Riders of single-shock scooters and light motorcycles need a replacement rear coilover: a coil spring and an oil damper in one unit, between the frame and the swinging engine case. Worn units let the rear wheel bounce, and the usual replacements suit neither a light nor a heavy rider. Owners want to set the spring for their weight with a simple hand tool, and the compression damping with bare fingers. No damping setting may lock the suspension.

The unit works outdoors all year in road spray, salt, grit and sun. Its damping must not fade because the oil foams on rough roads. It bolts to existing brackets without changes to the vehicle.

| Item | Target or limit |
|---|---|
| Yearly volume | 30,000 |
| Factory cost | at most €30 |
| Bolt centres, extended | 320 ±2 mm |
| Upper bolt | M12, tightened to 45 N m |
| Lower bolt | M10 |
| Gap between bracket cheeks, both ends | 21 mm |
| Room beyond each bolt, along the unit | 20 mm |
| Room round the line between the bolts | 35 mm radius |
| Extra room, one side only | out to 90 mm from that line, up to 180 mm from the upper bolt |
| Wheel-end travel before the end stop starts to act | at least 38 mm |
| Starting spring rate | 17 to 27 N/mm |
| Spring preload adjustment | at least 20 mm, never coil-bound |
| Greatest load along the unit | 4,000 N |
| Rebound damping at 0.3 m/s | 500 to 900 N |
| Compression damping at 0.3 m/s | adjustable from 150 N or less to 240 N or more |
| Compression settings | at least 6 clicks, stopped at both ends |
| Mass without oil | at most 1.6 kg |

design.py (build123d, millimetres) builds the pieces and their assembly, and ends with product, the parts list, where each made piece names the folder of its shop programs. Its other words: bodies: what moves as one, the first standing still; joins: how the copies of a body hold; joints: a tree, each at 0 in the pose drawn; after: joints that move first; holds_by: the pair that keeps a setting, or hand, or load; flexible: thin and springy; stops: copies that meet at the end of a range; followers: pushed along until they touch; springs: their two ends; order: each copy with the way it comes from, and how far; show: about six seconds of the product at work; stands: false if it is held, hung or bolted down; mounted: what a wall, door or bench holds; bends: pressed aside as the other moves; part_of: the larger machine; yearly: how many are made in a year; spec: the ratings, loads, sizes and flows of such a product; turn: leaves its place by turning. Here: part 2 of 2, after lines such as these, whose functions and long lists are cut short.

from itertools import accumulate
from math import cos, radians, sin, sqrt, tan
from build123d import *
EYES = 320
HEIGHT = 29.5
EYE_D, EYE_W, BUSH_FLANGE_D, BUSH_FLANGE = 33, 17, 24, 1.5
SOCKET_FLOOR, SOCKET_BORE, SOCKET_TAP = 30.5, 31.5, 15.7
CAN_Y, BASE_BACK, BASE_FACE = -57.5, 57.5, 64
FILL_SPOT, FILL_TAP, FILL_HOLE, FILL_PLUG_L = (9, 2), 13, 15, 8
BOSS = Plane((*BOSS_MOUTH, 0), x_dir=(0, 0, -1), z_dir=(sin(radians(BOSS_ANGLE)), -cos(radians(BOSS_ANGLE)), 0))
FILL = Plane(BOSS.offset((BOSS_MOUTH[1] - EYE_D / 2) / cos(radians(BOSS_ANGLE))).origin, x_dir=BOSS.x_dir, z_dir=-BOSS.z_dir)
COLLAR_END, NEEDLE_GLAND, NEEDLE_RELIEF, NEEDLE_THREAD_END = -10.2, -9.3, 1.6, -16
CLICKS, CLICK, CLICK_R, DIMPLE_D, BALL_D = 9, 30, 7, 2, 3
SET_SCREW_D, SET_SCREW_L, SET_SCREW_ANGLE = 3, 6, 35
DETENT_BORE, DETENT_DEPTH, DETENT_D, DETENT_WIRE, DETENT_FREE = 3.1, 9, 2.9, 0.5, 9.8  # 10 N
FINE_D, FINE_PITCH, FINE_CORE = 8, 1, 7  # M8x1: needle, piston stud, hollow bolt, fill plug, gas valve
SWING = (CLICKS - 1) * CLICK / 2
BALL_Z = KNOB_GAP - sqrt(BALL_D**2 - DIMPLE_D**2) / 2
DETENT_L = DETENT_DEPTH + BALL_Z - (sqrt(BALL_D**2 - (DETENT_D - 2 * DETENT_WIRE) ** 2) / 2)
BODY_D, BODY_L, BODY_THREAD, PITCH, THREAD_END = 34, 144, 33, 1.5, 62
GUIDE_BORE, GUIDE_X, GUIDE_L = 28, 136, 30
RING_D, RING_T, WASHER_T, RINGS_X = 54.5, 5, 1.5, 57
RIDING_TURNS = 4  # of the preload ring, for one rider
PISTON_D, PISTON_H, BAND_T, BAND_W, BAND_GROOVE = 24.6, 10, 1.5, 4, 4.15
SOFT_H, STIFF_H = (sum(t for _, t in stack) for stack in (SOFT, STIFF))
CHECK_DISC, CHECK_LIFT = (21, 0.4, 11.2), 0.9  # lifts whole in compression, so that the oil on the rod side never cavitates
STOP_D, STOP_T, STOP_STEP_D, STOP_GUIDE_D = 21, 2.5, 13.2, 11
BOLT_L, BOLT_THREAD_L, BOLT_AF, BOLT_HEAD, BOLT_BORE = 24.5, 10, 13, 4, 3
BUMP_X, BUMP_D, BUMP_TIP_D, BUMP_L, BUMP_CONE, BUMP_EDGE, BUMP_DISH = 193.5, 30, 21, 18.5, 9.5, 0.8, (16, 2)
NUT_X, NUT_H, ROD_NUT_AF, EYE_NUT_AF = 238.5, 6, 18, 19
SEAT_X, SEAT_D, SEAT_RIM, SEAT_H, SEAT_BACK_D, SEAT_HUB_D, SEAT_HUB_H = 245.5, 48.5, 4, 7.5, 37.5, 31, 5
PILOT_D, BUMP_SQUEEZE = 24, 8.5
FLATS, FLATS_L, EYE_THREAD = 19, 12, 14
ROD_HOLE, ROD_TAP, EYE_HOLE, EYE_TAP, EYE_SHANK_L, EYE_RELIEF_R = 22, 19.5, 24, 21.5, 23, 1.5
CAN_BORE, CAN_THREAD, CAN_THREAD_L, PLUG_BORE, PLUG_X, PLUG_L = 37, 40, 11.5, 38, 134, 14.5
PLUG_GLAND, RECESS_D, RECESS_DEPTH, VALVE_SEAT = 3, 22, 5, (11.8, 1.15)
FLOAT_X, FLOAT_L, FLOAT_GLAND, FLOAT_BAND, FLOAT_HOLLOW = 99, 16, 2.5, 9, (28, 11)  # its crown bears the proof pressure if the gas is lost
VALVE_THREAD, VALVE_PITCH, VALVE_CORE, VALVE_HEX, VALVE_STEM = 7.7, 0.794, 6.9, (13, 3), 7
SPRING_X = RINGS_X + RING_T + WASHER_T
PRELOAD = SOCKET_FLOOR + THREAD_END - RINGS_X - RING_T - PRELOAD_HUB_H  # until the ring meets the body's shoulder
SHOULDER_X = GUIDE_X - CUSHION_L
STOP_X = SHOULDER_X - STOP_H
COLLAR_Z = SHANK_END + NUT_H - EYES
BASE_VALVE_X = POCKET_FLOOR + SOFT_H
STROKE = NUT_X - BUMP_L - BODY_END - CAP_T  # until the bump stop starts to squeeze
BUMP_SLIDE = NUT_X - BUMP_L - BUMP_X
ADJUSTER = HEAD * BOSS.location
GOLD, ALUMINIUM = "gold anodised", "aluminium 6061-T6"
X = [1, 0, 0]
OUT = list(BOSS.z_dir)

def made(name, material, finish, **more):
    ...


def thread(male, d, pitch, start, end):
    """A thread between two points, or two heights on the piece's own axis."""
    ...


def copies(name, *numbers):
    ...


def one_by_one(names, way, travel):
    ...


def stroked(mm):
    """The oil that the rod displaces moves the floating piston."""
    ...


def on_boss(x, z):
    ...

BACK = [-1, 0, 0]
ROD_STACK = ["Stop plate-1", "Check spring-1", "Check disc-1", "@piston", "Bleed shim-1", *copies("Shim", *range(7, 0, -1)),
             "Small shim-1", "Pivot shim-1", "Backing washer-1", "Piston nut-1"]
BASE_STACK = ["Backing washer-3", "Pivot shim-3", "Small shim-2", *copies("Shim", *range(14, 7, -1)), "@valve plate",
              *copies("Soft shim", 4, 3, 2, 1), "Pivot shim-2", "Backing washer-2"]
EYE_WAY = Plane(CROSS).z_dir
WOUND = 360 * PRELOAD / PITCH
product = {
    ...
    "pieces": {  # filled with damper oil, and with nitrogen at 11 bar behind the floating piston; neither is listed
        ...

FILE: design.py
        **made("Lower eye", ALUMINIUM, GOLD, threads=[thread(True, EYE_THREAD, PITCH, COLLAR_Z - EYE_SHANK_L, COLLAR_Z)]),
        **made("Bush", "rubber CR", "black rubber"),
        **made("Sleeve", "steel C45", "zinc steel"),
        **made("Reducer", "steel C45", "zinc steel"),
        **made("Can", ALUMINIUM, GOLD, threads=[thread(False, CAN_THREAD, PITCH, 0, CAN_THREAD_L)]),
        **made("Floating piston", ALUMINIUM, "aluminium"),
        **made("End cap", ALUMINIUM, GOLD),
        **made("Valve cap", "brass C360", "brass"),

        **made("Needle", "brass C360", "brass", threads=[thread(True, FINE_D, FINE_PITCH, NEEDLE_THREAD_END, COLLAR_END - NEEDLE_RELIEF)]),
        **made("Knob", ALUMINIUM, GOLD),
        **made("Detent spring", "stainless steel 304", "stainless steel"),
        "Backing washer": {"bought": "ISO7089 M8"},
        "Piston nut": {"bought": "ISO10511 M8x1"},
        "Rod nut": {"bought": "ISO4035 M12x1.25"},
        "Eye nut": {"bought": "thin lock nut M14x1.5, 19 AF x 6", "material": "steel", "finish": "gold", "threads": [thread(False, EYE_THREAD, PITCH, 0, NUT_H)]},
        "Fill plug": {"bought": "taper socket plug DIN 906 M8x1", "material": "steel", "finish": "zinc steel", "threads": [thread(True, FINE_D, FINE_PITCH, 0, -FILL_PLUG_L)]},
        "Stop pin": {"bought": "ISO2338 2.5x6"},
        "Keeper pin": {"bought": "ISO2338 2x16"},
        "Set screw": {"bought": "ISO4026 M3x6"},
        "Detent ball": {"bought": "BALL 3"},
        "Body O-ring": {"bought": "ORING 26x1.5"},
        "Seal head O-ring": {"bought": "ORING 24.5x2"},
        "Base valve O-ring": {"bought": "ORING 22x2"},
        "Can O-ring": {"bought": "ORING 33x2"},
        "End cap O-ring": {"bought": "ORING 34x2"},
        "Valve O-ring": {"bought": "ORING 8x1.5"},
        "Needle O-ring": {"bought": "ORING 6.5x1.5"},
        "Rod seal": {"bought": "U-cup rod seal 12 x 18 x 5, NBR", "material": "rubber NBR", "finish": "black rubber"},
        "Wiper": {"bought": "steel-cased rod wiper 12 x 18 x 3.5/5, NBR", "material": "rubber NBR", "finish": "black rubber"},
        "Guide bush": {"bought": "PTFE-lined wrapped bush 12 x 14 x 20", "material": "phosphor bronze", "finish": "bronze"},
        "Piston band": {"bought": "split PTFE guide ring 25 x 22 x 4", "material": "PTFE", "finish": "brown plastic", "flexible": True},
        "Floating piston band": {"bought": "split PTFE guide ring 37 x 34 x 4", "material": "PTFE", "finish": "brown plastic", "flexible": True},
        "Body circlip": {"bought": "circlip DIN 472 28 x 1.2", "material": "spring steel", "finish": "blackened steel", "flexible": True},
        "Can circlip": {"bought": "circlip DIN 472 38 x 1.5", "material": "spring steel", "finish": "blackened steel", "flexible": True},
        "Gas valve": {"bought": "screw-in 8V1 gas valve with core, M8x1", "material": "brass", "finish": "brass", "threads": [
            thread(True, FINE_D, FINE_PITCH, 0, RECESS_DEPTH - PLUG_L),
            thread(True, VALVE_THREAD, VALVE_PITCH, VALVE_HEX[1], VALVE_HEX[1] + VALVE_STEM)]},
    },
    "bodies": {
        "frame": ["Head-1", "Body-1"],
        "rod": ["Rod-1", "Piston-1", "Piston band-1", *[name for name in ROD_STACK if name not in ("@piston", "Check disc-1")], "Cushion-1", "Rod nut-1",
                "Spring seat-1", "Extension-1", "Eye nut-1", "Lower eye-1", "Bush-3", "Bush-4", "Sleeve-2", "Reducer-1"],
        "check disc": ["Check disc-1"],
        "bump stop": ["Bump stop-1"],
        "preload ring": ["Preload ring-1"],
        "washer": ["Thrust washer-1", "Spring-1"],  # only the spring's head end moves with the washer
        "lock ring": ["Ring-1"],
        "floating piston": ["Floating piston-1", "Floating piston band-1", "Can O-ring-2"],
        "knob": ["Knob-1", "Needle-1", "Needle O-ring-1", "Stop pin-1", "Set screw-1"],
        "ball": ["Detent ball-1"],
    },
    "joins": [
        ["Guide bush-1", "Seal head-1", "press"], ["Wiper cap-1", "Body-1", "press"], ["Cushion-1", "Rod-1", "press"],
        *[[bush, metal, "press"] for bush in copies("Bush", 1, 2) for metal in ("Head-1", "Sleeve-1")],
        *[[bush, metal, "press"] for bush in copies("Bush", 3, 4) for metal in ("Lower eye-1", "Sleeve-2")],
        ["Reducer-1", "Sleeve-2", "press"], ["Wiper-1", "Wiper cap-1", "press"], ["Stop pin-1", "Knob-1", "press"], ["Keeper pin-1", "Head-1", "press"],
        ["Body circlip-1", "Body-1", "snap"], ["Can circlip-1", "Can-1", "snap"],
        ["Body-1", "Head-1", "glue"], ["Can-1", "Head-1", "glue"], ["Hollow bolt-1", "Head-1", "glue"], ["Gas valve-1", "End cap-1", "glue"], ["Set screw-1", "Knob-1", "glue"],
        ["Rod-1", "Extension-1", "glue"], ["Lower eye-1", "Extension-1", "glue"], ["Fill plug-1", "Head-1", "glue"],
    ],

    "joints": [
        {"name": "stroke", "type": "turn-slide", "on": "frame", "moves": "rod", "at": [GUIDE_X, 0, HEIGHT], "axis": BACK,
         "range": {"slide": [0, STROKE + BUMP_SQUEEZE], "turn": [-180, 180]}, "after": {"bump": BUMP_SLIDE}},
        {"name": "bump", "type": "slide", "on": "rod", "moves": "bump stop", "at": [BUMP_X, 0, HEIGHT], "axis": X,
         "range": [BUMP_SLIDE - STROKE, BUMP_SLIDE], "holds_by": ["Bump stop-1", "Rod-1"]},
        {"name": "check", "type": "slide", "on": "rod", "moves": "check disc", "at": [STOP_X, 0, HEIGHT], "axis": X, "range": [0, CHECK_LIFT], "holds_by": "load"},
        {"name": "preload", "type": "screw", "on": "frame", "moves": "preload ring", "at": [RINGS_X, 0, HEIGHT], "axis": X, "pitch": PITCH,
         "range": [0, WOUND], "after": {"lock": -90}, "holds_by": ["Ring-1", "Preload ring-1"]},
        {"name": "lock", "type": "screw", "on": "frame", "moves": "lock ring", "at": [RINGS_X, 0, HEIGHT], "axis": X, "pitch": PITCH,
         "range": [-120, WOUND], "after": {"preload": WOUND, "washer": PRELOAD}, "holds_by": ["Ring-1", "Preload ring-1"]},
        {"name": "washer", "type": "slide", "on": "frame", "moves": "washer", "at": [SPRING_X, 0, HEIGHT], "axis": X, "range": [0, PRELOAD]},
        {"name": "gas", "type": "slide", "on": "frame", "moves": "floating piston", "at": [FLOAT_X, CAN_Y, HEIGHT], "axis": X,
         "range": [BASE_VALVE_X + PISTON_H + STIFF_H + BOLT_HEAD - FLOAT_X, PLUG_X - FLOAT_L - FLOAT_X], "holds_by": "load"},
        {"name": "damping", "type": "screw", "on": "frame", "moves": "knob", "at": on_boss(0, 0), "axis": OUT, "pitch": FINE_PITCH,
         "range": [-SWING, SWING], "holds_by": ["Detent ball-1", "Knob-1"]},
        {"name": "click", "type": "slide", "on": "frame", "moves": "ball", "at": on_boss(-CLICK_R, BALL_Z), "axis": OUT, "range": [-0.8, 0.4]},
    ],

    "stops": [
        # The cushion gives 0.2 to 0.4 mm under gas and preload
        {"joint": "stroke.slide", "at": 0, "between": ["Cushion-1", "Seal head-1"]},
        {"joint": "stroke.slide", "at": STROKE + BUMP_SQUEEZE, "between": ["Bump stop-1", "Wiper cap-1"]},
        {"joint": "check", "at": 0, "between": ["Check disc-1", "Piston-1"]},
        {"joint": "check", "at": CHECK_LIFT, "between": ["Check disc-1", "Stop plate-1"]},
        {"joint": "preload", "at": WOUND, "between": ["Preload ring-1", "Body-1"]},
        {"joint": "lock", "at": -120, "between": ["Ring-1", "Head-1"]},
        {"joint": "damping", "at": -SWING, "between": ["Stop pin-1", "Head-1"]},
        {"joint": "damping", "at": SWING, "between": ["Stop pin-1", "Head-1"]},
    ],
    "bends": [["Bump stop-1", "Wiper cap-1"]],
    "followers": [
        {"joint": "washer", "between": ["Thrust washer-1", "Preload ring-1"], "toward": -1},
        {"joint": "click", "between": ["Detent ball-1", "Knob-1"], "toward": 1},
    ],
    "springs": [
        # Its flat ends aren't hooked: they slip round with the washer when the eye is swivelled, so it is never twisted
        {"copy": "Spring-1", "from": ["washer", [SPRING_X, 0, HEIGHT]], "to": ["rod", [SEAT_X, 0, HEIGHT]]},
        {"copy": "Check spring-1", "from": ["check disc", [STOP_X + CHECK_DISC[1], 0, HEIGHT]], "to": ["rod", [SHOULDER_X - STOP_T, 0, HEIGHT]]},
        {"copy": "Detent spring-1", "from": ["frame", on_boss(-CLICK_R, -DETENT_DEPTH)], "to": ["ball", on_boss(-CLICK_R, DETENT_L - DETENT_DEPTH)]},
    ],
    "order": [
        {"put": ["Head-1"]},
        {"group": "needle", "steps": [{"put": ["Needle-1"]}, *one_by_one(["Needle O-ring-1"], OUT, 20)]},
        {"group": "knob", "steps": [{"put": ["Knob-1"]}, *one_by_one(["Stop pin-1"], list(-BOSS.z_dir), 10)]},
        *one_by_one(["@needle"], OUT, 30),
        *one_by_one(["Keeper pin-1"], [0, 0, 1], 25),
        *one_by_one(["Detent spring-1", "Detent ball-1", "@knob"], OUT, 30),
        *one_by_one(["Set screw-1"], list(Plane(ADJUSTER * Rot(0, 0, SET_SCREW_ANGLE)).x_dir), 15),
        {"group": "valve plate", "steps": [{"put": ["Piston-2"]}, *one_by_one(["Base valve O-ring-1"], X, 15)]},
        {"group": "base valve", "steps": [{"put": ["Hollow bolt-1"]}, *one_by_one(BASE_STACK, BACK, 30)]},
        *one_by_one(["@base valve", "Can O-ring-1"], X, 35),
        {"group": "body", "steps": [{"put": ["Body-1"]}, *one_by_one(["Preload ring-1", "Ring-1", "Body O-ring-1"], BACK, 45)]},
        *one_by_one(["@body"], X, 30),
        {"group": "piston", "steps": [{"put": ["Piston-1"]}, *one_by_one(["Piston band-1"], X, 15)]},
        {"group": "seal head", "steps": [{"put": ["Seal head-1"]}, *one_by_one(["Guide bush-1", "Rod seal-1", "Seal head O-ring-1"], X, 30)]},
        {"group": "wiper cap", "steps": [{"put": ["Wiper cap-1"]}, *one_by_one(["Wiper-1"], BACK, 12)]},
        {"group": "rod", "steps": [{"put": ["Rod-1"]}, *one_by_one(["@wiper cap", "Body circlip-1", "Retainer-1", "@seal head", "Cushion-1", *ROD_STACK], BACK, 90)]},
        # The wiper cap stays slid back along the rod until the circlip is in its groove
        *one_by_one(["@rod"], X, 100),
        {"group": "floating piston", "steps": [{"put": ["Floating piston-1"]}, *one_by_one(["Can O-ring-2"], BACK, 12), *one_by_one(["Floating piston band-1"], X, 12)]},
        {"group": "end cap", "steps": [{"put": ["End cap-1"]}, *one_by_one(["End cap O-ring-1", "Valve O-ring-1", "Gas valve-1"], X, 20)]},
        {"group": "can", "steps": [{"put": ["Can-1"]}, *one_by_one(["@floating piston"], BACK, 55)]},
        *one_by_one(["@can"], X, 25),
        # Evacuated through the fill port with the needle open, then filled until the floating piston meets a depth gauge in the can's open end
        *one_by_one(["Fill plug-1"], list(FILL.z_dir), 15),
        *one_by_one(["@end cap", "Can circlip-1", "Valve cap-1"], X, 65),
        *one_by_one(["Thrust washer-1", "Bump stop-1", "Rod nut-1", "Spring-1"], X, 205),
        # A compressor holds spring and seat back while the rod nut is jammed on the extension
        *one_by_one(["Spring seat-1", "Extension-1"], X, 25),
        {"group": "sleeve", "steps": [{"put": ["Sleeve-2"]}, *one_by_one(["Reducer-1"], list(EYE_WAY), 25)]},
        {"group": "lower eye", "steps": [{"put": ["Lower eye-1"]}, *one_by_one(["Bush-4"], list(-EYE_WAY), 25), *one_by_one(["Bush-3", "@sleeve"], list(EYE_WAY), 25),
                                         *one_by_one(["Eye nut-1"], BACK, 30)]},
        *one_by_one(["@lower eye"], X, 25),
        *one_by_one(["Bush-2"], [0, 0, -1], 25),
        *one_by_one(["Bush-1", "Sleeve-1"], [0, 0, 1], 25),
    ],
    "spec": {
        "size": [EYES + EYE_D, None, None],
        "loads": [{"joint": "stroke.slide", "newtons": 4000}, {"in": "Body-1", "bar": 90}, {"in": "Can-1", "bar": 50}],
        # Shut means the needle's bypass: the base valve's shims still lift under pressure
        "flows": [{"of": "oil", "bar": 10, "in": [SOCKET_FLOOR + 10, 0, HEIGHT], "out": [FLOAT_X - 3, CAN_Y, HEIGHT], "open": {"damping": SWING}, "shut": {"damping": -SWING}}],
    },
    "show": [
        {"move": {"preload": 360 * RIDING_TURNS}, "seconds": 1},
        {"move": {"lock": 360 * RIDING_TURNS, "damping": -SWING}, "seconds": 1},
        {"move": stroked(STROKE - BUMP_SLIDE), "seconds": 0.4, "steady": True},
        {"move": {**stroked(STROKE), "bump": BUMP_SLIDE}, "seconds": 0.6, "steady": True},
        {"move": stroked(0), "seconds": 1.3},
        {"move": stroked(30), "seconds": 0.7},
        {"move": stroked(0), "seconds": 1},
    ],
}
